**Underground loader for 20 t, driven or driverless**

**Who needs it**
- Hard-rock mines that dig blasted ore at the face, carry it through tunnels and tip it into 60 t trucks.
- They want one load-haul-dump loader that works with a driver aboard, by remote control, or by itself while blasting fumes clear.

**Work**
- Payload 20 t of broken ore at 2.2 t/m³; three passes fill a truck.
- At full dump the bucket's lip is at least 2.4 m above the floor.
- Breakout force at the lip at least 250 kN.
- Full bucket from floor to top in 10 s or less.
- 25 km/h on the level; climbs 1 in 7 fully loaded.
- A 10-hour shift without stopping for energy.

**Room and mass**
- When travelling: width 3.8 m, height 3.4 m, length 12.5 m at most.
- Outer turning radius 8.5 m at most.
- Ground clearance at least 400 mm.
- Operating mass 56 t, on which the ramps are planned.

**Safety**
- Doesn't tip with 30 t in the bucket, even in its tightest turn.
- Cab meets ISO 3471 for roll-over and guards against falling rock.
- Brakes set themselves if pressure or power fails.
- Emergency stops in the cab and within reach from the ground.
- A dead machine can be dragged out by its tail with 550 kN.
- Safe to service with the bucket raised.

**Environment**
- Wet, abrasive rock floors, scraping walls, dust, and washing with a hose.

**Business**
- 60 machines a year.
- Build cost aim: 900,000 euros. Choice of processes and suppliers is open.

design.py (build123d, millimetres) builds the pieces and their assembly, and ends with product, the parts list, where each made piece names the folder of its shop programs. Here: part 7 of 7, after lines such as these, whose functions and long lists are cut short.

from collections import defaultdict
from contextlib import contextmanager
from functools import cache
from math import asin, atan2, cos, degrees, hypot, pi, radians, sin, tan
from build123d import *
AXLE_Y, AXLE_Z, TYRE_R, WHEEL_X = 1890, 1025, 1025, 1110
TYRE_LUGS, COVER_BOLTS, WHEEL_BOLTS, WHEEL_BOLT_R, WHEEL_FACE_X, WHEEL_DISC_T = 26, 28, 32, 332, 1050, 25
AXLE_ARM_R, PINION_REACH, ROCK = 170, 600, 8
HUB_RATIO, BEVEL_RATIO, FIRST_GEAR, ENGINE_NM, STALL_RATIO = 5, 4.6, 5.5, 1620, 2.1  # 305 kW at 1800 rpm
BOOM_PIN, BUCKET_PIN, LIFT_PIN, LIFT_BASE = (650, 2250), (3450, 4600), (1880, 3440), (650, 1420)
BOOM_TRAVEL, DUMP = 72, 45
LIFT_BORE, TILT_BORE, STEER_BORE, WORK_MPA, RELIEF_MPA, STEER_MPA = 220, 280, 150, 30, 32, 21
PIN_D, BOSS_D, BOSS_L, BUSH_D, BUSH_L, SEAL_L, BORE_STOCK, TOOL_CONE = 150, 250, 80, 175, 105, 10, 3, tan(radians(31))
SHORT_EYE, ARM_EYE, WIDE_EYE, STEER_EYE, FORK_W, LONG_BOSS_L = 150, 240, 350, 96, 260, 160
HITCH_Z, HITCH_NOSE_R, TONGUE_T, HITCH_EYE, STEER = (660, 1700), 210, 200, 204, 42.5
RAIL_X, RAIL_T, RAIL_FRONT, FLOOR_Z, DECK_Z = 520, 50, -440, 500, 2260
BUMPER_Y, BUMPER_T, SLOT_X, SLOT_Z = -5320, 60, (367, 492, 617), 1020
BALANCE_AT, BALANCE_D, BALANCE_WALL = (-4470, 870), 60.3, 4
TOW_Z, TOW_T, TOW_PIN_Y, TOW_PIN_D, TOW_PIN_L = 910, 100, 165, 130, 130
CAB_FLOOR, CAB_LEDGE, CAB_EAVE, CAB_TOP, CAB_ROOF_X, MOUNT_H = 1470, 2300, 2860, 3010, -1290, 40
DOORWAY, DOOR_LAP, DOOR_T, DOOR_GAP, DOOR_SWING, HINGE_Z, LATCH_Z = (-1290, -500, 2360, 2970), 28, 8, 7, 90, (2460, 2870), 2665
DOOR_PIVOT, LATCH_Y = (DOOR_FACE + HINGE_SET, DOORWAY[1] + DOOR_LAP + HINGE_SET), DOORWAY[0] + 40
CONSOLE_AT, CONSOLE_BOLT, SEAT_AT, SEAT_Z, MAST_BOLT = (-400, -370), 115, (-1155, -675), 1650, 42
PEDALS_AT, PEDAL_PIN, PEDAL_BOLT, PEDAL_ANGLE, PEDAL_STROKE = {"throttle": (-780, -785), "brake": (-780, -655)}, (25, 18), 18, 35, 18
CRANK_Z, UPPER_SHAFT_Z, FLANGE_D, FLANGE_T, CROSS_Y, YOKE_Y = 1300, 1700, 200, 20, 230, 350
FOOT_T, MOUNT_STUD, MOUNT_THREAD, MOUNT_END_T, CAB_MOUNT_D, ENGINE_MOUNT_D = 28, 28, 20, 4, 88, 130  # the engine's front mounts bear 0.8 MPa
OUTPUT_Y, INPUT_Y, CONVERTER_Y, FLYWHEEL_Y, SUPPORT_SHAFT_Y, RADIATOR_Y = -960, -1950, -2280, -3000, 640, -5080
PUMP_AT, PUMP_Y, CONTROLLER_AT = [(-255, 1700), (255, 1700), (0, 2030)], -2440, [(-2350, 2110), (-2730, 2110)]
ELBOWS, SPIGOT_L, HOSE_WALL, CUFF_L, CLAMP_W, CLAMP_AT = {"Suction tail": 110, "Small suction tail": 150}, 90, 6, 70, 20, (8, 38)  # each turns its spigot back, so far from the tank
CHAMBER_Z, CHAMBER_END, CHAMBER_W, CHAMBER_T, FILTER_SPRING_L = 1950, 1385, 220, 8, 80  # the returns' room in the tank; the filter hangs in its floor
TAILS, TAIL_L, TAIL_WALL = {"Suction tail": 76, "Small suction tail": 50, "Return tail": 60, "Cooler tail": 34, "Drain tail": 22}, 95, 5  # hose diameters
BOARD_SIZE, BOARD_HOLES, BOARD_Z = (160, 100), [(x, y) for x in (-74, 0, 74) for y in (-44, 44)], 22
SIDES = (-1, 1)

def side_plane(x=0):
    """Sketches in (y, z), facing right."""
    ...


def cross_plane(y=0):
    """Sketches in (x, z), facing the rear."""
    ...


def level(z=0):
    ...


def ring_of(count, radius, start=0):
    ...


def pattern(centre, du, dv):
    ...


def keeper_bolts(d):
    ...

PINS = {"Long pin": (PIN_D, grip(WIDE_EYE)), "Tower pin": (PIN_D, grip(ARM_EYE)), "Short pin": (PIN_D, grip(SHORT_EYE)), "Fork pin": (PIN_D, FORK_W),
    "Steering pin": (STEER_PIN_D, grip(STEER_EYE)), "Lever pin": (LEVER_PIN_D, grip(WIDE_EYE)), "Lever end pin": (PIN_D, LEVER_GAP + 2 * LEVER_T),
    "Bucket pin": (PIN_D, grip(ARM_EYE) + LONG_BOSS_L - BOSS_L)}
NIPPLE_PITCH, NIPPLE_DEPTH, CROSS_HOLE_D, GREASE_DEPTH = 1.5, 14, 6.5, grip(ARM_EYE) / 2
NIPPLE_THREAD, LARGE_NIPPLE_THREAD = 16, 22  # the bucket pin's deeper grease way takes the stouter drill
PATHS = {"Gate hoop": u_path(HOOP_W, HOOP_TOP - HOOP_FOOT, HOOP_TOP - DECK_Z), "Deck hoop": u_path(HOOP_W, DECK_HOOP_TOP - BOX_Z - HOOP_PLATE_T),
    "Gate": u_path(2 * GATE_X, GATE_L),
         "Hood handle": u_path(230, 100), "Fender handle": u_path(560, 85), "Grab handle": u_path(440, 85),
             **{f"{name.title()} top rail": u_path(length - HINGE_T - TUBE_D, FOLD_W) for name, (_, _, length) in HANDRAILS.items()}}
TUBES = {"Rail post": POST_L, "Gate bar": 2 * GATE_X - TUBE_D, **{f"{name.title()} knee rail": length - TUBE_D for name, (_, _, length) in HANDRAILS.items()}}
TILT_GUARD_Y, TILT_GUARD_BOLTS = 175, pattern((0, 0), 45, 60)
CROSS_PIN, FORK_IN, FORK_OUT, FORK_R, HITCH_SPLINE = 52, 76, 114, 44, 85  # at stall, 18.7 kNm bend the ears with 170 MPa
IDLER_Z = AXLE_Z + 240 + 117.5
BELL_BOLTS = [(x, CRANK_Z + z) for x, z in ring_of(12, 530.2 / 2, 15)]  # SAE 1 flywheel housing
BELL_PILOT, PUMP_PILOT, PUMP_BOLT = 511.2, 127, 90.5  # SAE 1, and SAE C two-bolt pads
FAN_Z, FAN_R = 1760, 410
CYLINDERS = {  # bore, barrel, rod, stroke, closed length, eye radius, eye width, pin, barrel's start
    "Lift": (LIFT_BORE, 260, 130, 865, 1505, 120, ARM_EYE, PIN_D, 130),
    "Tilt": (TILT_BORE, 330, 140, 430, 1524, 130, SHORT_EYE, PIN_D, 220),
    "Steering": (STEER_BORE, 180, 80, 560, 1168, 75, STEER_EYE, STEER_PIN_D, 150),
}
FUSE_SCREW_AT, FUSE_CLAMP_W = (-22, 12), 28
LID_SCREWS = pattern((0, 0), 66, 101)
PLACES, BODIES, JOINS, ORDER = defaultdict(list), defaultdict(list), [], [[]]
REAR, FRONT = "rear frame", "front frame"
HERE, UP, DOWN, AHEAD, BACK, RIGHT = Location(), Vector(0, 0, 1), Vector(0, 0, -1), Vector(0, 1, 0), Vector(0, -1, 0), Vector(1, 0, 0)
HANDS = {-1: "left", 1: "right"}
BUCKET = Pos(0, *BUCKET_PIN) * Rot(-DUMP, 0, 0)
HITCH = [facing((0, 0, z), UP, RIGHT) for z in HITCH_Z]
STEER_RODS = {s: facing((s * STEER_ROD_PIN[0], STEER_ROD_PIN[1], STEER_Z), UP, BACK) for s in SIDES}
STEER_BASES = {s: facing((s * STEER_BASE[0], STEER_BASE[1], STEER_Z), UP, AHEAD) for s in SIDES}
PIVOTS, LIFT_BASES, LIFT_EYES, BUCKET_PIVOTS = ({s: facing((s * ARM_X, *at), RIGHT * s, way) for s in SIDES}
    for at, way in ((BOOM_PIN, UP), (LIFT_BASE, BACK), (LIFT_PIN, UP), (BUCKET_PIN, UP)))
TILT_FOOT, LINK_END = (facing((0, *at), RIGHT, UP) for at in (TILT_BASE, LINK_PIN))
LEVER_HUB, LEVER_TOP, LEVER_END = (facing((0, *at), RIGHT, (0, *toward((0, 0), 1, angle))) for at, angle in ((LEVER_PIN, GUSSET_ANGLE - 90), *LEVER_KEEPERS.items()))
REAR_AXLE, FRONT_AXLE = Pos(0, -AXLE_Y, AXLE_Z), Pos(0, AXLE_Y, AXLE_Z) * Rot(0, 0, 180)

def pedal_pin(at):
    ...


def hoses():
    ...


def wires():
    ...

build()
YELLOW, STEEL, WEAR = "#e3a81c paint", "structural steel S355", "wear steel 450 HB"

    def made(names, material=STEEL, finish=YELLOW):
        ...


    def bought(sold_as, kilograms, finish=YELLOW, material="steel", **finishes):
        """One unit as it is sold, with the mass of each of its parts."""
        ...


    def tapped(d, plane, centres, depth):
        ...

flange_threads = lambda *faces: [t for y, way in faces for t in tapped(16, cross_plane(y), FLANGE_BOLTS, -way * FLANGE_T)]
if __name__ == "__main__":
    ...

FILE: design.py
    THREADS = {
        "Hub": tapped(24, side_plane(WHEEL_FACE_X), ring_of(WHEEL_BOLTS, WHEEL_BOLT_R), 45), "Pinion": flange_threads((PINION_REACH, 1)),
        "Support shaft": flange_threads((YOKE_Y, -1), (SUPPORT_SHAFT_Y, 1)), "Gearbox input": flange_threads((INPUT_Y, -1)),
        "Gearbox output": flange_threads((OUTPUT_Y, -1), (-YOKE_Y, 1)), "Converter output": flange_threads((CONVERTER_Y, 1)),
        "Engine": tapped(10, cross_plane(FLYWHEEL_Y), BELL_BOLTS, -30),
        "Converter case": tapped(16, cross_plane(PUMP_Y), [c for at in PUMP_AT for c in pattern(at, 0, PUMP_BOLT)], -36),
        "Lift fork": [t for s in SIDES for t in tapped(16, side_plane(s * FORK_W / 2), keeper_bolts(PIN_D), s * 38)],
        "Tilt eye": tapped(12, cross_plane(TILT_GUARD_Y), TILT_GUARD_BOLTS, -28),
        "Implement valve": tapped(16, level(), pattern((0, 0), 170, 60), -40),
        "Battery fuse": tapped(8, side_plane(-1.5), [FUSE_SCREW_AT], FUSE_CLAMP_W / 2 - 1.5),
        **{name: tapped(12, level(), pattern((0, 0), 100, 45), -30) for name in ("Two-spool valve", "Brake valve")},
        "Control box": tapped(3, level(BOARD_Z), [(y, x) for x, y in BOARD_HOLES], 10) + tapped(3, level(90), LID_SCREWS, 10),
        **{name: tapped(8, level(), pattern((0, 0), MAST_BOLT, 0), -20) for name in ("Antenna", "Beacon", "Rear scanner")},
        "Blind nut": tapped(12, level(), [(0, 0)], 18),
        **{name: [{**tapped(d, level(), [(0, 0)], 12)[0], "male": True}]
            for name, d in (("Oil drain plug", 24), ("Oil sight glass", 24), ("Fuel drain plug", 24), ("Fuel sender", 24), ("Fire nozzle", 16), ("Heat detector", 16))},
        **{f"{name} mount head": tapped(16, level(MOUNT_H), [(0, 0)], MOUNT_THREAD) for name in ("Rubber", "Engine")},
        **{f"{name} mount foot": [{**tapped(16, level(), [(0, 0)], MOUNT_STUD)[0], "male": True}] for name in ("Rubber", "Engine")},
        **{name: [{"male": True, "d": d, "pitch": NIPPLE_PITCH, "from": [0, 0, 0], "to": [0, 0, -8]}]
            for name, d in (("Grease nipple", NIPPLE_THREAD), ("Large grease nipple", LARGE_NIPPLE_THREAD))},
    }
    CHROME, DARK, BARE = {"Lift_rod": "chrome", "Tilt_rod": "chrome", "Steering_rod": "chrome"}, "#26262a paint", "steel"
    pieces = {
        **made("Rear rail, Rear bulkhead, Hitch plate, Steering plate, Rear steering ear, Axle cross plate, Mount bracket, Shelf, Shelf gusset, Cab step, Tow plate, Tow pin"),
        **made("Trunnion ledge, Counterweight, Fuel tank end, Tower web, Axle chock, Lock lug, Hitch lock, Bucket stop, Rail end"),
        **made("Top hitch plate, Hitch cap, Tower girder, Tower rib, Boom stop, Boom prop, Lever gusset, Cheek cover, Arm boss, Heat shield"),
        **made("Post bracket, Cab post, Cab post cap, Cab pad, Footwell floor, Footwell side, Door stop, Cab corner plate, Cab corner block, Lamp visor"),
        **made("Right rear fender, Fender nosing, Rear guard top, Cover lug, Deck hoop plate, Long toe board, Front toe board"),
        **made("Steering web, Ear bridge, Fuel tank front, Return chamber, Return chamber floor, Battery cover, Battery cover side, Toe box, Toe box side"),
        **made("Tyre guard, Guard channel, Window surround"), **made("Floor rib", WEAR), **made("Lever shim", WEAR, BARE),
        **made("Battery liner, Battery grommet, Tyre guard curtain", "rubber EPDM", "black rubber"), **made("Door seal, Post seal", "foam", "black rubber"),
        **made("Short wear strip, Short heel wear strip, Short top wear strip", WEAR), **made("Hood grip pad", "rubber EPDM", "black rubber"),
        **made("Left box wall, Right box wall, Left deck, Right deck, Fuel tank floor, Box end, Step well, Step sole, Wear bar, Rim bar, Bumper, Bumper post, Belly guard"),
        **made("Guard side, Guard frame, Guard top, Camera hood, Hood beam, Hood cross beam, Engine cover, Rear fender, Rear fender rim, Tread, Fender channel, Tank shell, Tank side, Tank port side, Tank top"),
        **made("Cab shell, Cab right wall, Cab tub, Cab front, Cab rear, Cab sill, Seat plate, Door, Cab rib, Toe board, Hoop foot, Rail hinge, Trunnion support, Keeper, Steering keeper"),
        **made("Front side, Inner tower, Front bulkhead, Tongue, Tongue core, Steering stop, Front steering ear, Tower deck, Tilt ear, Front belly, Axle pad, Left wheel guard, Right wheel guard, Wheel guard rim"),
        **made("Lift arm, Arm pad, Arm box, Arm doubler, Cross tube, Lever ear, Lever side, Lever web, Link, Tilt guard, Heel plate, Spill guard, Recess wall, Bucket side, Cheek, Bucket ear"),
        **made("Ear boss, Keeper boss, Long boss, Steering boss, Short eye, Arm eye, Wide eye, Hitch boss, Trunnion boss, Lever boss, Lever eye"),
        **made("Bucket floor, Lip, Edge segment, Side cutter, Wear strip, Heel wear strip, Top wear strip, Corner wear plate", WEAR),
        **made(", ".join([*PATHS, *TUBES, "Balance pipe"])),
        **made("Cab roof, Front cover, Middle cover", finish="#3a3524 paint"), **made("Grille", finish=DARK),
        **made(", ".join([*PINS, "Hitch pin", "Lock pin"]), "alloy steel 42CrMo4", BARE), **made("Bush, Lever bush", "case-hardening steel 16MnCr5", BARE),
        **made("Hitch spacer", "steel C45", BARE), **made("Hitch shim, Trunnion shim", finish=BARE), **made("Trunnion bush", "phosphor bronze", "bronze"),
        **made("Rear fender skirt, Wheel guard skirt, Wheel guard lip, Mud flap, Cab apron, Fender grip strip, Deck grip pad, Side window frame, Rear window frame, Rear hose guard, Front hose guard, Cab grommet", "rubber EPDM", "black rubber"),
        **made("Stop board", "FR4", "green"),
        **{name: {"bought": f"ISO4017 {name[5:]}", "finish": YELLOW} for name in PLACES if name.startswith("Bolt")},
        "Nut M10": {"bought": "ISO7040 M10"}, "Board screw": {"bought": "ISO7045 M3x8"},
        **bought("cone-head grease nipple M16x1.5, DIN 71412 A", {"Grease nipple": 0.02}, "zinc steel"),
        **bought("cone-head grease nipple, DIN 71412 A, on a plug M22x1.5", {"Large grease nipple": 0.04}, "zinc steel"),
        **bought("large washer ISO7093 M10, 30 x 2.5", {"Large washer": 0.012}, "zinc steel"),
        **bought("blind weld nut M12, 25 x 23", {"Blind nut": 0.07}, BARE),
        **{n: v for tail, d in TAILS.items() if tail not in ELBOWS for n, v in bought(f"weld-on hose tail {d} x {TAIL_L}", {tail: round(d / 100, 2)}).items()},
        **{n: v for tail, d in TAILS.items() if tail in ELBOWS for sold in (
            (f"weld-on 90 degree elbow with a hose spigot {d - 2 * HOSE_WALL} x {SPIGOT_L}", {tail: round(d / 85, 2)}),
            (f"suction hose SAE 100R4, bore {d - 2 * HOSE_WALL}: its end", {tail.replace("tail", "hose end"): round(d / 700, 2)}, "black rubber", "rubber NBR"),
            (f"heavy hose clamp {d}, band {CLAMP_W}", {tail.replace("tail", "clamp"): 0.08}, "zinc steel")) for n, v in bought(*sold).items()},
        **bought("fuel suction pipe 18 with weld flange", {"Fuel pipe": 0.7}),
        **bought("pin wiper seal 150 x 175 x 10", {"Pin seal": 0.1}, "black rubber", "rubber NBR"),
        **bought("pin wiper seal 180 x 210 x 10", {"Lever seal": 0.14}, "black rubber", "rubber NBR"),
        **bought("shaft seal 180 x 270 x 15", {"Hitch seal": 0.55}, "black rubber", "rubber NBR"),
        **bought("shaft seal 220 x 250 x 15 with dust lip, DIN 3760 AS", {"Trunnion seal": 0.25}, "black rubber", "rubber NBR"),
        **bought("V-ring VL-275, for seats of 265 to 290", {"Thrust seal": 0.05}, "black rubber", "rubber NBR"),
        **bought("taper roller bearing 32230, 150 x 270 x 77", {"Bearing cup": 5, "Bearing cone": 13}, BARE),
        **{n: v for name, d, ends, rubber in (("Rubber mount", CAB_MOUNT_D, 0.24, 0.2), ("Engine mount", ENGINE_MOUNT_D, 0.46, 0.45))
            for parts in (({f"{name} foot": ends, f"{name} head": ends}, "zinc steel"), ({name: rubber}, "black rubber", "rubber NR"))
            for n, v in bought(f"fail-safe machine mount {d} x {MOUNT_H}, M16 stud and M16 thread", *parts).items()},
        **bought("wheel: 35/65 R33 L5 tyre on a five-piece rim 33 x 28", {"Tyre": 1200}, "black rubber", "rubber NR"),
        **bought("wheel: 35/65 R33 L5 tyre on a five-piece rim 33 x 28", {"Rim": 420}),
        **bought("planetary drive axle, bevel reducer 4.6:1, hub reducers 5:1, spring-applied wet brakes",
                 {"Front axle housing": 1330, "Rear axle housing": 1340, "Hub": 600}),
        **bought("planetary drive axle, bevel reducer 4.6:1, hub reducers 5:1, spring-applied wet brakes",
                 {"Differential": 305, "Pinion": 45, "Planet set": 95, "Ring gear": 60, "Hub bearing": 26, "Brake discs": 75, "Brake piston": 70,
                     "Face seal": 12}, BARE),
        **bought("diesel engine, 15.2 L, six cylinders, 305 kW at 1800 rpm, with lagged manifold and turbine, water-cooled aftercooler, oil cooler, refrigerant compressor and 24 V 150 A alternator",
            {"Engine": 1400, "Crankshaft": 250}, Crankshaft=BARE),
        **bought("lock-up torque converter with updrive gearbox 1:1 and three pump pads",
            {"Converter case": 330, "Converter rotor": 150, "Converter output": 90}, BARE, Converter_case=YELLOW),
        **bought("planetary powershift gearbox, four gears each way, with transfer gears",
            {"Gearbox case": 900, "Gearbox input": 650, "Gearbox idler": 35, "Gearbox output": 180}, BARE, Gearbox_case=YELLOW),
        **bought("cardan shafts 330 and 650 with slip spline, 15 each way, keyed flanges 200 with spigot 110",
            {"Short cardan": 20, "Front cardan": 38, "Cardan slip end": 20}, DARK),
        **bought("cardan shaft 700 with slip spline, 25 kNm, keyed flanges 200 with spigot 110",
            {"Hitch yoke": 13, "Hitch cross": 9, "Hitch shaft sleeve": 19, "Hitch shaft spline": 19}, DARK),
        **bought("flanged support bearing with its shaft, 110", {"Support bearing": 24, "Support shaft": 27}, DARK),
        **bought("cooling pack with 50 kW oil cooler, condenser and hydraulic fan motor, fan 800", {"Radiator": 520, "Fan": 25}, DARK, "aluminium"),
        **bought("hydraulic cylinder 220/130 x 865, eye and fork for 150 mm pins, 300 bar, load-holding valves, position sensor",
            {"Lift barrel": 215, "Lift rod": 135, "Lift fork": 85}, **CHROME),
        **bought("hydraulic cylinder 280/140 x 430, eyes for 150 mm pins, 320 bar, load-holding valves, position sensor",
            {"Tilt barrel": 215, "Tilt rod": 175, "Tilt eye": 48}, **CHROME),
        **bought("hydraulic cylinder 150/80 x 560, eyes for 80 mm pins, 210 bar, position sensor",
            {"Steering barrel": 75, "Steering rod": 42, "Steering eye": 14}, **CHROME),
        **bought("variable piston pump 130 cm3, SAE C flange, 350 bar", {"Pump": 30}, DARK),
        **bought("variable piston pump 45 cm3, SAE C flange, 280 bar", {"Fan pump": 24}, DARK),
        **{n: v for parts in (({"Return filter": 6, "Filter lid": 3.5}, DARK, "aluminium"), ({"Filter seat": 2.7}, BARE))
            for n, v in bought("tank-top return filter set, 10 micron, 700 L/min: element with bypass, weld-in seat, lid with gasket", *parts).items()},
        **bought("O-ring 142 x 5", {"Filter ring": 0.011}, "black rubber", "rubber NBR"),
        **bought(f"compression spring 4.5 x 50, free length 110, fitted {FILTER_SPRING_L}", {"Filter spring": 0.14}, BARE, "spring steel"),
        **bought("drain plug M24 with seal", {"Fuel drain plug": 0.1}, "zinc steel"),
        **bought("fuel level sender, tube 430, M24 with seal, 10 to 180 ohm", {"Fuel sender": 0.5}, "stainless steel", "stainless steel"),
        **bought("tank cleaning cover 330 with gasket", {"Cleaning cover": 5}, material="aluminium"),
        **bought("magnetic drain plug M24 with seal", {"Oil drain plug": 0.1}, "zinc steel"),
        **bought("oil level sight glass M24 with seal", {"Oil sight glass": 0.04}, "aluminium", "aluminium"),
        **bought("implement valve, three 24 V proportional spools with port reliefs, 500 L/min", {"Implement valve": 120}, DARK),
        **bought("valve block, two 24 V proportional spools, 230 L/min", {"Two-spool valve": 40}, DARK),
        **bought("brake valve for spring-applied brakes: two 24 V proportional pressure-reducing valves 0 to 120 bar, 40 L/min, parking solenoid, a check valve for each accumulator, "
            "two pressure sensors and a low-pressure switch at 140 bar", {"Brake valve": 36}, DARK),
        **bought("load-sensing accumulator charging valve with priority spool, cuts in at 170 bar and out at 205, 20 of 80 L/min", {"Charging valve": 11}, DARK),
        **bought("brake accumulator 4 L, 210 bar", {"Accumulator": 16}, DARK),
        **bought("two-stage air cleaner 380 with cyclone precleaner", {"Air cleaner": 42, "Precleaner": 9}, Precleaner="black plastic"),
        **bought("intake elbow 210 on its base", {"Intake duct": 30}),
        **bought("exhaust catalyst and silencer with its pipes, lagged to a skin of 150 C", {"Silencer": 95}, "stainless steel", "stainless steel"),
        **bought("vented filler cap with weld neck 100", {"Filler cap": 9}),
        **bought("fire suppression bottle 15 L, with release valve 24 V, standby cell and strike knob", {"Fire bottle": 35}, "red paint"),
        **bought("fire suppression nozzle on a tee, M16 stud", {"Fire nozzle": 0.2}, "brass", "brass"),
        **bought("heat detector switch 180 C, 24 V, M16 stud", {"Heat detector": 0.15}, "stainless steel", "stainless steel"),
        **bought("weld-on cast heel shroud", {"Heel shroud": 11}, material="cast steel"),
        **{n: v for name, kg in (("Side", 5), ("Rear", 8), ("Right", 8))
            for n, v in bought(f"laminated safety glass 10 mm, {name.lower()} pane", {f"{name} glass": kg}, "smoked glass", "glass").items()},
        **bought("suspension seat with two CAN joysticks", {"Seat": 60}, "black plastic"),
        **bought("push-out laminated windscreen 830 x 470 in its gasket", {"Front glass": 9}, "smoked glass", "glass"),
        **bought("push-out laminated windscreen 830 x 470 in its gasket", {"Escape gasket": 1}, "black rubber", "rubber EPDM"),
        **bought("electronic floor pedal, 35 degrees, stroke 18, two return springs, two Hall channels, 5 V", {"Pedal": 0.5, "Treadle": 0.5}, "black plastic", "aluminium"),
        **bought("cab pressuriser and air conditioner with fine filter, 4 kW, blower 24 V 120 W", {"Cab air unit": 16}, DARK),
        **bought("cab air precleaner 170 on a flanged elbow", {"Cab precleaner": 2}),
        **bought("operator's console with display, 24 V 25 W", {"Console": 4}, "black plastic", "ABS"),
        **bought("sealed CAN fuse and relay box 24 V 20 A: blower 7.5 A, each work lamp 3 A, each tail lamp 1 A", {"Cab fuse box": 0.8}, "black plastic", "PA"),
        **bought("cab pressure relief flap 44, opens at 100 Pa", {"Cab relief flap": 0.15}, "black plastic", "PA"),
        **bought("weld-on hinge 24 x 120", {"Hinge post": 0.25, "Hinge socket": 0.15}),
        **bought("weld-on paddle latch with inside lever and door switch", {"Door latch": 1.2, "Door striker": 0.4}, DARK),
        **bought("starter battery 12 V 165 Ah in its tray", {"Battery": 46}, "black plastic", "PP"),
        **bought("battery terminal with insulated starter fuse, 32 V 500 A", {"Battery fuse": 0.2}, "red plastic", "PA"),
        **bought("lockable battery isolator 24 V 500 A, with two taps fused at 30 A and 20 A", {"Battery isolator": 1.2}, "red plastic", "PA"),
        **bought("sealed CAN controller 24 V, 3 A outputs", {"Controller": 3.5}, "aluminium", "aluminium"),
        **bought("sealed enclosure 220 x 150 x 92 with lid seal and seven cable glands, IP66", {"Control box": 1.6, "Control box lid": 0.22}, "grey paint",
            "aluminium"),
        **bought("emergency stop station, 40 mm head, 2 NC", {"Stop button": 0.3}, "red plastic", "PC"),
        **bought("Wi-Fi antenna, 2.4 and 5 GHz", {"Antenna": 0.8}, "#e8dcc0 plastic", "ASA"),
        **bought("LED beacon 24 V 12 W", {"Beacon": 0.7}, "#b9c0dc plastic", "PC"),
        **bought("laser scanner with camera, 24 V 15 W, flat base", {"Rear scanner": 1.1}, "black plastic", "aluminium"),
        **bought("laser scanner with camera, 24 V 15 W, flange", {"Front scanner": 1.1}, "black plastic", "aluminium"),
        **bought("LED work lamp 24 V 40 W", {"Work lamp": 0.9}, "white plastic", "aluminium"),
        **bought("LED tail lamp 24 V 4 W", {"Tail lamp": 0.2}, "red plastic", "PC"),
        **bought("double LED lamp 24 V 80 W", {"Rear lamp": 2.4}, "white plastic", "aluminium"),
    }

    def hinge(name, on, moves, at, axis, limits=None, **more):
        return {"name": name, "type": "hinge", "on": on, "moves": moves, "at": at, "axis": axis, **({"range": limits} if limits else {}), **more}

    def ram(name, kind, base, end, pin_axis):
        """A cylinder's two joints: the barrel swings on its pin, the rod runs in the barrel."""
        _, _, _, stroke, closed, *_ = CYLINDERS[kind]
        length = (end.position - base.position).length
        return [hinge(f"{name} swing", FRONT, f"{name} barrel", base.position, pin_axis),
                {"name": name, "type": "slide", "on": f"{name} barrel", "moves": f"{name} rod", "at": end.position,
                "axis": (end.position - base.position).normalized(),
                 **({"range": TILT_RANGE, "after": {"boom": -35}} if kind == "Tilt" else {})}]

    PAYLOAD_KG = 20000
    # The tilt cylinder has its whole stroke with the boom at mid height; high up and low down the bucket meets its stops first.
    # It dumps 45 degrees from mid height up, and rolls back 43 on the ground and 50 at carry. Breakout is 290 kN.
    TILT_RANGE, TILT_LEVEL, CARRY = [-100, 320], 115, -64  # TILT_LEVEL lays the bucket flat on the ground
    WHEELS = [(end, y, s, f"{end} {HANDS[s]} wheel") for end, y in (("rear", -AXLE_Y), ("front", AXLE_Y)) for s in SIDES]
    force = lambda bore, mpa, rod=0: pi / 4 * (bore ** 2 - rod ** 2) * mpa  # N
    steering = force(STEER_BORE, STEER_MPA) + force(STEER_BORE, STEER_MPA, CYLINDERS["Steering"][2])  # one pushes, the other pulls
    pose = lambda seconds, ahead, **move: {"move": {**move, "rear drive line": round(-degrees(ahead / TYRE_R) * HUB_RATIO * BEVEL_RATIO)}, "seconds": seconds}
    product = {
        "name": "Underground load-haul-dump loader, 20 t",
        "yearly": 60,
        "pieces": pieces,
        "bodies": dict(BODIES),
        "joins": JOINS,

        "joints": [
            hinge("steer", REAR, FRONT, HITCH[0].position, UP, [-STEER, STEER], after={"rear drive line": 0}),
            hinge("rock", REAR, "rear axle", REAR_AXLE.position, AHEAD, [-ROCK, ROCK], holds_by="load"),
            hinge("boom", FRONT, "boom", (0, *BOOM_PIN), RIGHT, [-BOOM_TRAVEL, 0], after={"tilt": TILT_LEVEL}),
            hinge("bucket", "boom", "bucket", (0, *BUCKET_PIN), RIGHT),
            hinge("lever", "boom", "lever", LEVER_HUB.position, RIGHT),
            hinge("link", "lever", "link", LEVER_END.position, RIGHT),
            *ram("tilt", "Tilt", TILT_FOOT, LEVER_TOP, RIGHT),
            *[j for s in SIDES for j in ram(f"{HANDS[s]} lift", "Lift", LIFT_BASES[s], LIFT_EYES[s], RIGHT) + ram(f"{HANDS[s]} steering", "Steering",
                STEER_BASES[s], STEER_RODS[s], UP)],
            *[hinge(name, "rear axle" if end == "rear" else FRONT, name, (s * WHEEL_X, y, AXLE_Z), RIGHT) for end, y, s, name in WHEELS],
            hinge("rear differential", "rear axle", "rear differential", REAR_AXLE.position, RIGHT),
            hinge("front differential", FRONT, "front differential", FRONT_AXLE.position, RIGHT),
            hinge("rear drive line", REAR, "rear drive line", (0, OUTPUT_Y, AXLE_Z), AHEAD, after={"steer": 0}),
            hinge("front drive line", FRONT, "front drive line", (0, SUPPORT_SHAFT_Y, AXLE_Z), AHEAD),
            hinge("gearbox idler", REAR, "gearbox idler", (0, -725, IDLER_Z), AHEAD),
            hinge("upper shaft", REAR, "upper shaft", (0, INPUT_Y, UPPER_SHAFT_Z), AHEAD),
            hinge("crankshaft", REAR, "crankshaft", (0, FLYWHEEL_Y, CRANK_Z), AHEAD),
            hinge("fan", REAR, "fan", (0, RADIATOR_Y + 280, FAN_Z), AHEAD),
            hinge("rear cross", "rear drive line", "rear cross", (0, -CROSS_Y, AXLE_Z), RIGHT),
            hinge("hitch sleeve", "rear cross", "hitch sleeve", (0, -CROSS_Y, AXLE_Z), UP),
            {"name": "hitch spline", "type": "slide", "on": "hitch sleeve", "moves": "hitch spline", "at": (0, 0, AXLE_Z), "axis": AHEAD},
            hinge("front cross", "hitch spline", "front cross", (0, CROSS_Y, AXLE_Z), UP),
            hinge("door", REAR, "door", (*DOOR_PIVOT, HINGE_Z[0]), UP, [0, DOOR_SWING], holds_by=["Door latch-1", "Door striker-1"]),
            *[hinge(f"{name} pedal", REAR, f"{name} pedal", pedal_pin(at), AHEAD, [0, PEDAL_STROKE], holds_by="hand") for name, at in PEDALS_AT.items()],
        ],
        "stops": [
            {"joint": "rock", "at": ROCK, "between": ["Rear axle housing-1", "Rear rail-1"]},
            {"joint": "rock", "at": -ROCK, "between": ["Rear axle housing-1", "Rear rail-2"]},
            {"joint": "steer", "at": STEER, "between": ["Steering stop-1", "Hitch plate-2"]},
            {"joint": "steer", "at": -STEER, "between": ["Steering stop-2", "Hitch plate-2"]},
            {"joint": "boom", "at": -BOOM_TRAVEL, "between": ["Boom stop-1", "Lift arm-1"]},
            {"joint": "door", "at": DOOR_SWING, "between": ["Door-1", "Door stop-1"]},
            *[{"joint": f"{name} pedal", "at": PEDAL_STROKE, "between": [f"Treadle-{n}", f"Pedal-{n}"]} for n, name in enumerate(PEDALS_AT, 1)],
        ],
        "loops": [
            *[{"between": [f"{HANDS[s]} lift rod", "boom"], "at": LIFT_EYES[s].position, "axis": RIGHT} for s in SIDES],
            *[{"between": [f"{HANDS[s]} steering rod", REAR], "at": STEER_RODS[s].position, "axis": UP} for s in SIDES],
            {"between": ["tilt rod", "lever"], "at": LEVER_TOP.position, "axis": RIGHT},
            {"between": ["link", "bucket"], "at": LINK_END.position, "axis": RIGHT},
            *[{"between": ["front cross", "front drive line"], "at": (s * (FORK_IN + FORK_OUT) / 2, CROSS_Y, AXLE_Z), "axis": RIGHT} for s in SIDES],
        ],
        "couples": [  # the bought units are drawn in first gear, with differentials and converter locked
            *[{"follows": f"{end} differential", "drive": f"{end} drive line", "ratio": 1 / BEVEL_RATIO, "between": [f"Differential-{n}", f"Pinion-{n}"],
                "unit": True} for n, end in enumerate(("rear", "front"), 1)],
            *[{"follows": name, "drive": f"{end} differential", "ratio": 1 / HUB_RATIO, "between": [f"Planet set-{n}", f"Differential-{(n + 1) // 2}"],
                "unit": True} for n, (end, _, _, name) in enumerate(WHEELS, 1)],
            {"follows": "gearbox idler", "drive": "rear drive line", "ratio": -240 / 117, "between": ["Gearbox idler-1", "Gearbox output-1"], "unit": True},
            {"follows": "upper shaft", "drive": "gearbox idler", "ratio": -FIRST_GEAR * 117 / 240, "between": ["Gearbox input-1", "Gearbox idler-1"],
                "unit": True},
            {"follows": "crankshaft", "drive": "upper shaft", "ratio": -1, "between": ["Converter rotor-1", "Converter output-1"], "unit": True},
        ],
        "drives": [  # "brake" is the steering's closed spool and the load-holding valves of lift and tilt; "by" names the left one of a pair
            {"joint": "steer", "by": ["Steering barrel-1", "Steering rod-1"], "rated": round(steering * 0.29), "peak": round(steering * 0.39), "speed": 14,
                "brake": True},  # levers in m, at full lock and straight ahead
            {"joint": "boom", "by": ["Lift barrel-1", "Lift rod-1"], "rated": round(2 * force(LIFT_BORE, WORK_MPA) * 0.68),
                "peak": round(2 * force(LIFT_BORE, WORK_MPA) * 0.83), "speed": 8, "brake": True},  # levers in m, the mean and the longest; the load asks 17 MPa on the ground and 26 at the top
            {"joint": "tilt", "by": ["Tilt barrel-1", "Tilt rod-1"], "rated": round(force(TILT_BORE, WORK_MPA)), "peak": round(force(TILT_BORE, RELIEF_MPA)),
                "speed": 120, "brake": True},  # the load bears on the piston's full face
            {"joint": "rear drive line", "by": ["Engine-1", "Crankshaft-1"], "rated": ENGINE_NM * FIRST_GEAR,
                "peak": round(ENGINE_NM * FIRST_GEAR * STALL_RATIO), "speed": round(1800 * 6 / FIRST_GEAR), "brake": True},  # in first gear, 5.5 km/h; fourth gives 30, and the brakes are in the hubs
            {"joint": "fan", "by": ["Radiator-1", "Fan-1"], "rated": 110, "peak": 150, "speed": 9600},
        ],
        "tools": [{"on": "Bucket floor-1", "at": (BUCKET * Pos(0, 650, 450)).position, "payload_kg": PAYLOAD_KG}],
        "rolls": {"along": AHEAD, "wheels": [[name, f"Tyre-{i}"] for i, (*_, name) in enumerate(WHEELS, 1)], "driven_by": "rear left wheel"},
        "digs": [name for name in BODIES["bucket"] if name.startswith(("Lip", "Edge segment", "Wear strip", "Short wear", "Short heel", "Heel", "Corner", "Cheek-", "Bucket floor",
            "Bucket side", "Side cutter"))],
        # Oil: two pumps of 225 L/min on the converter. The left one feeds the implement valve (300 bar) for lift and tilt. The right one feeds the steering valve (210 bar),
        #   and what steering doesn't use is carried over to the implement valve: the 64 L of a lift take 9 s. The upper pump, of 78 L/min, feeds the charging valve: accumulators first, then the fan;
        #   the fan's oil goes home through the cooler. All returns pass the filter, but for the pumps' case drains. The suction lines run at 1.2 m/s.
        # Brakes: the pedal lowers the pressure that holds the springs off, and a sensor on each axle's line closes the loop. Under 140 bar in an accumulator, the switch sets them.
        # Air: precleaner, cleaner, elbow, intake pipe, compressor, charge pipe, aftercooler, engine, turbine, silencer, tailpipe.
        #   The cab's: precleaner, air unit. Its refrigerant: compressor, condenser, air unit. Hose ends are drawn without their fittings
        # 24 V, 150 A: the engine's alternator and two batteries in series; 70 mm2 through the 500 A fuse on the plus post and the isolator to the starter, and to earth;
        #   4 mm2 from the isolator's 30 A fuse to the stop board's J1 (28 A).
        #   4 mm2 from its 20 A fuse to the cab's fuse box, and back to earth (10.4 A): blower 5 A, three work lamps 5 A, tail lamps 0.4 A, each on its own fuse and relay.
        # J2, 25 A: the four controllers, chained with the CAN bus; each half of a rear lamp has its own output. Right rear: machine, and the right rear lamp.
        #   Left rear: engine, fan solenoid, refrigerant compressor, left rear lamp, the hood's beacons, antennas and scanner,
        #   and the fire bottle's valve, which a heat detector or the console's fire button opens; the engine then stops.
        #   Left front: autonomy, and the cab's console, which with joysticks, pedals and front scanner takes 2 A. Each rear one reads its tank's fuel sender.
        #   The door switch, on the console, sets the brakes and shuts the spools.
        #   Right front: gearbox, implement, steering and brake solenoids (to 1.2 A each, from 3 A outputs), and the position sensors of the tilt and the left cylinders.
        # J3, 3 A: scanners and radio, through the left front controller.
        # J4, 7.5 A: the right front controller's outputs and the engine's run signal, through both stop relays.
        #   Without it the gearbox falls into neutral, the spools shut, the engine stops and the springs set the brakes.
        # J5: the console's reset button. The relays stay out until it is pressed, and it works only if both have dropped.
        # J6 and J7, 1 A: the relays' coils, each through one contact of all three stop buttons, on a ring of four-core cable.
        "cables": hoses() + wires(),
        "order": ORDER[0],
        "show": [
            pose(1.3, boom=0, tilt=TILT_LEVEL, steer=0, ahead=-1500, fan=720),
            pose(1.8, boom=2 - BOOM_TRAVEL, tilt=TILT_LEVEL, steer=30, ahead=-1500, fan=1800),
            pose(1.3, boom=2 - BOOM_TRAVEL, tilt=TILT_LEVEL, steer=0, ahead=500, fan=2520),
            pose(1, boom=CARRY, tilt=TILT_RANGE[1], steer=0, ahead=500, fan=3120),
            pose(1.8, boom=0, tilt=TILT_RANGE[1], steer=-20, ahead=-800, fan=4200),
            pose(1.3, boom=0, tilt=0, steer=0, ahead=0, fan=4680),
        ],
        "carries": [{"on": ["Bucket floor-1"], "newtons": round(PAYLOAD_KG * 9.81)}],
        "spec": {"grams": 56000000, "volts": 24,
                 "loads": [{"on": "Tow pin-1", "newtons": 550000, "way": BACK, "at": (0, BUMPER_Y + TOW_PIN_Y, TOW_Z - TOW_PIN_L / 2)}],
                 "flows": [{"of": "diesel", "in": (-RAIL_X, *BALANCE_AT), "out": (RAIL_X, *BALANCE_AT), "bore": 50}]},
    }
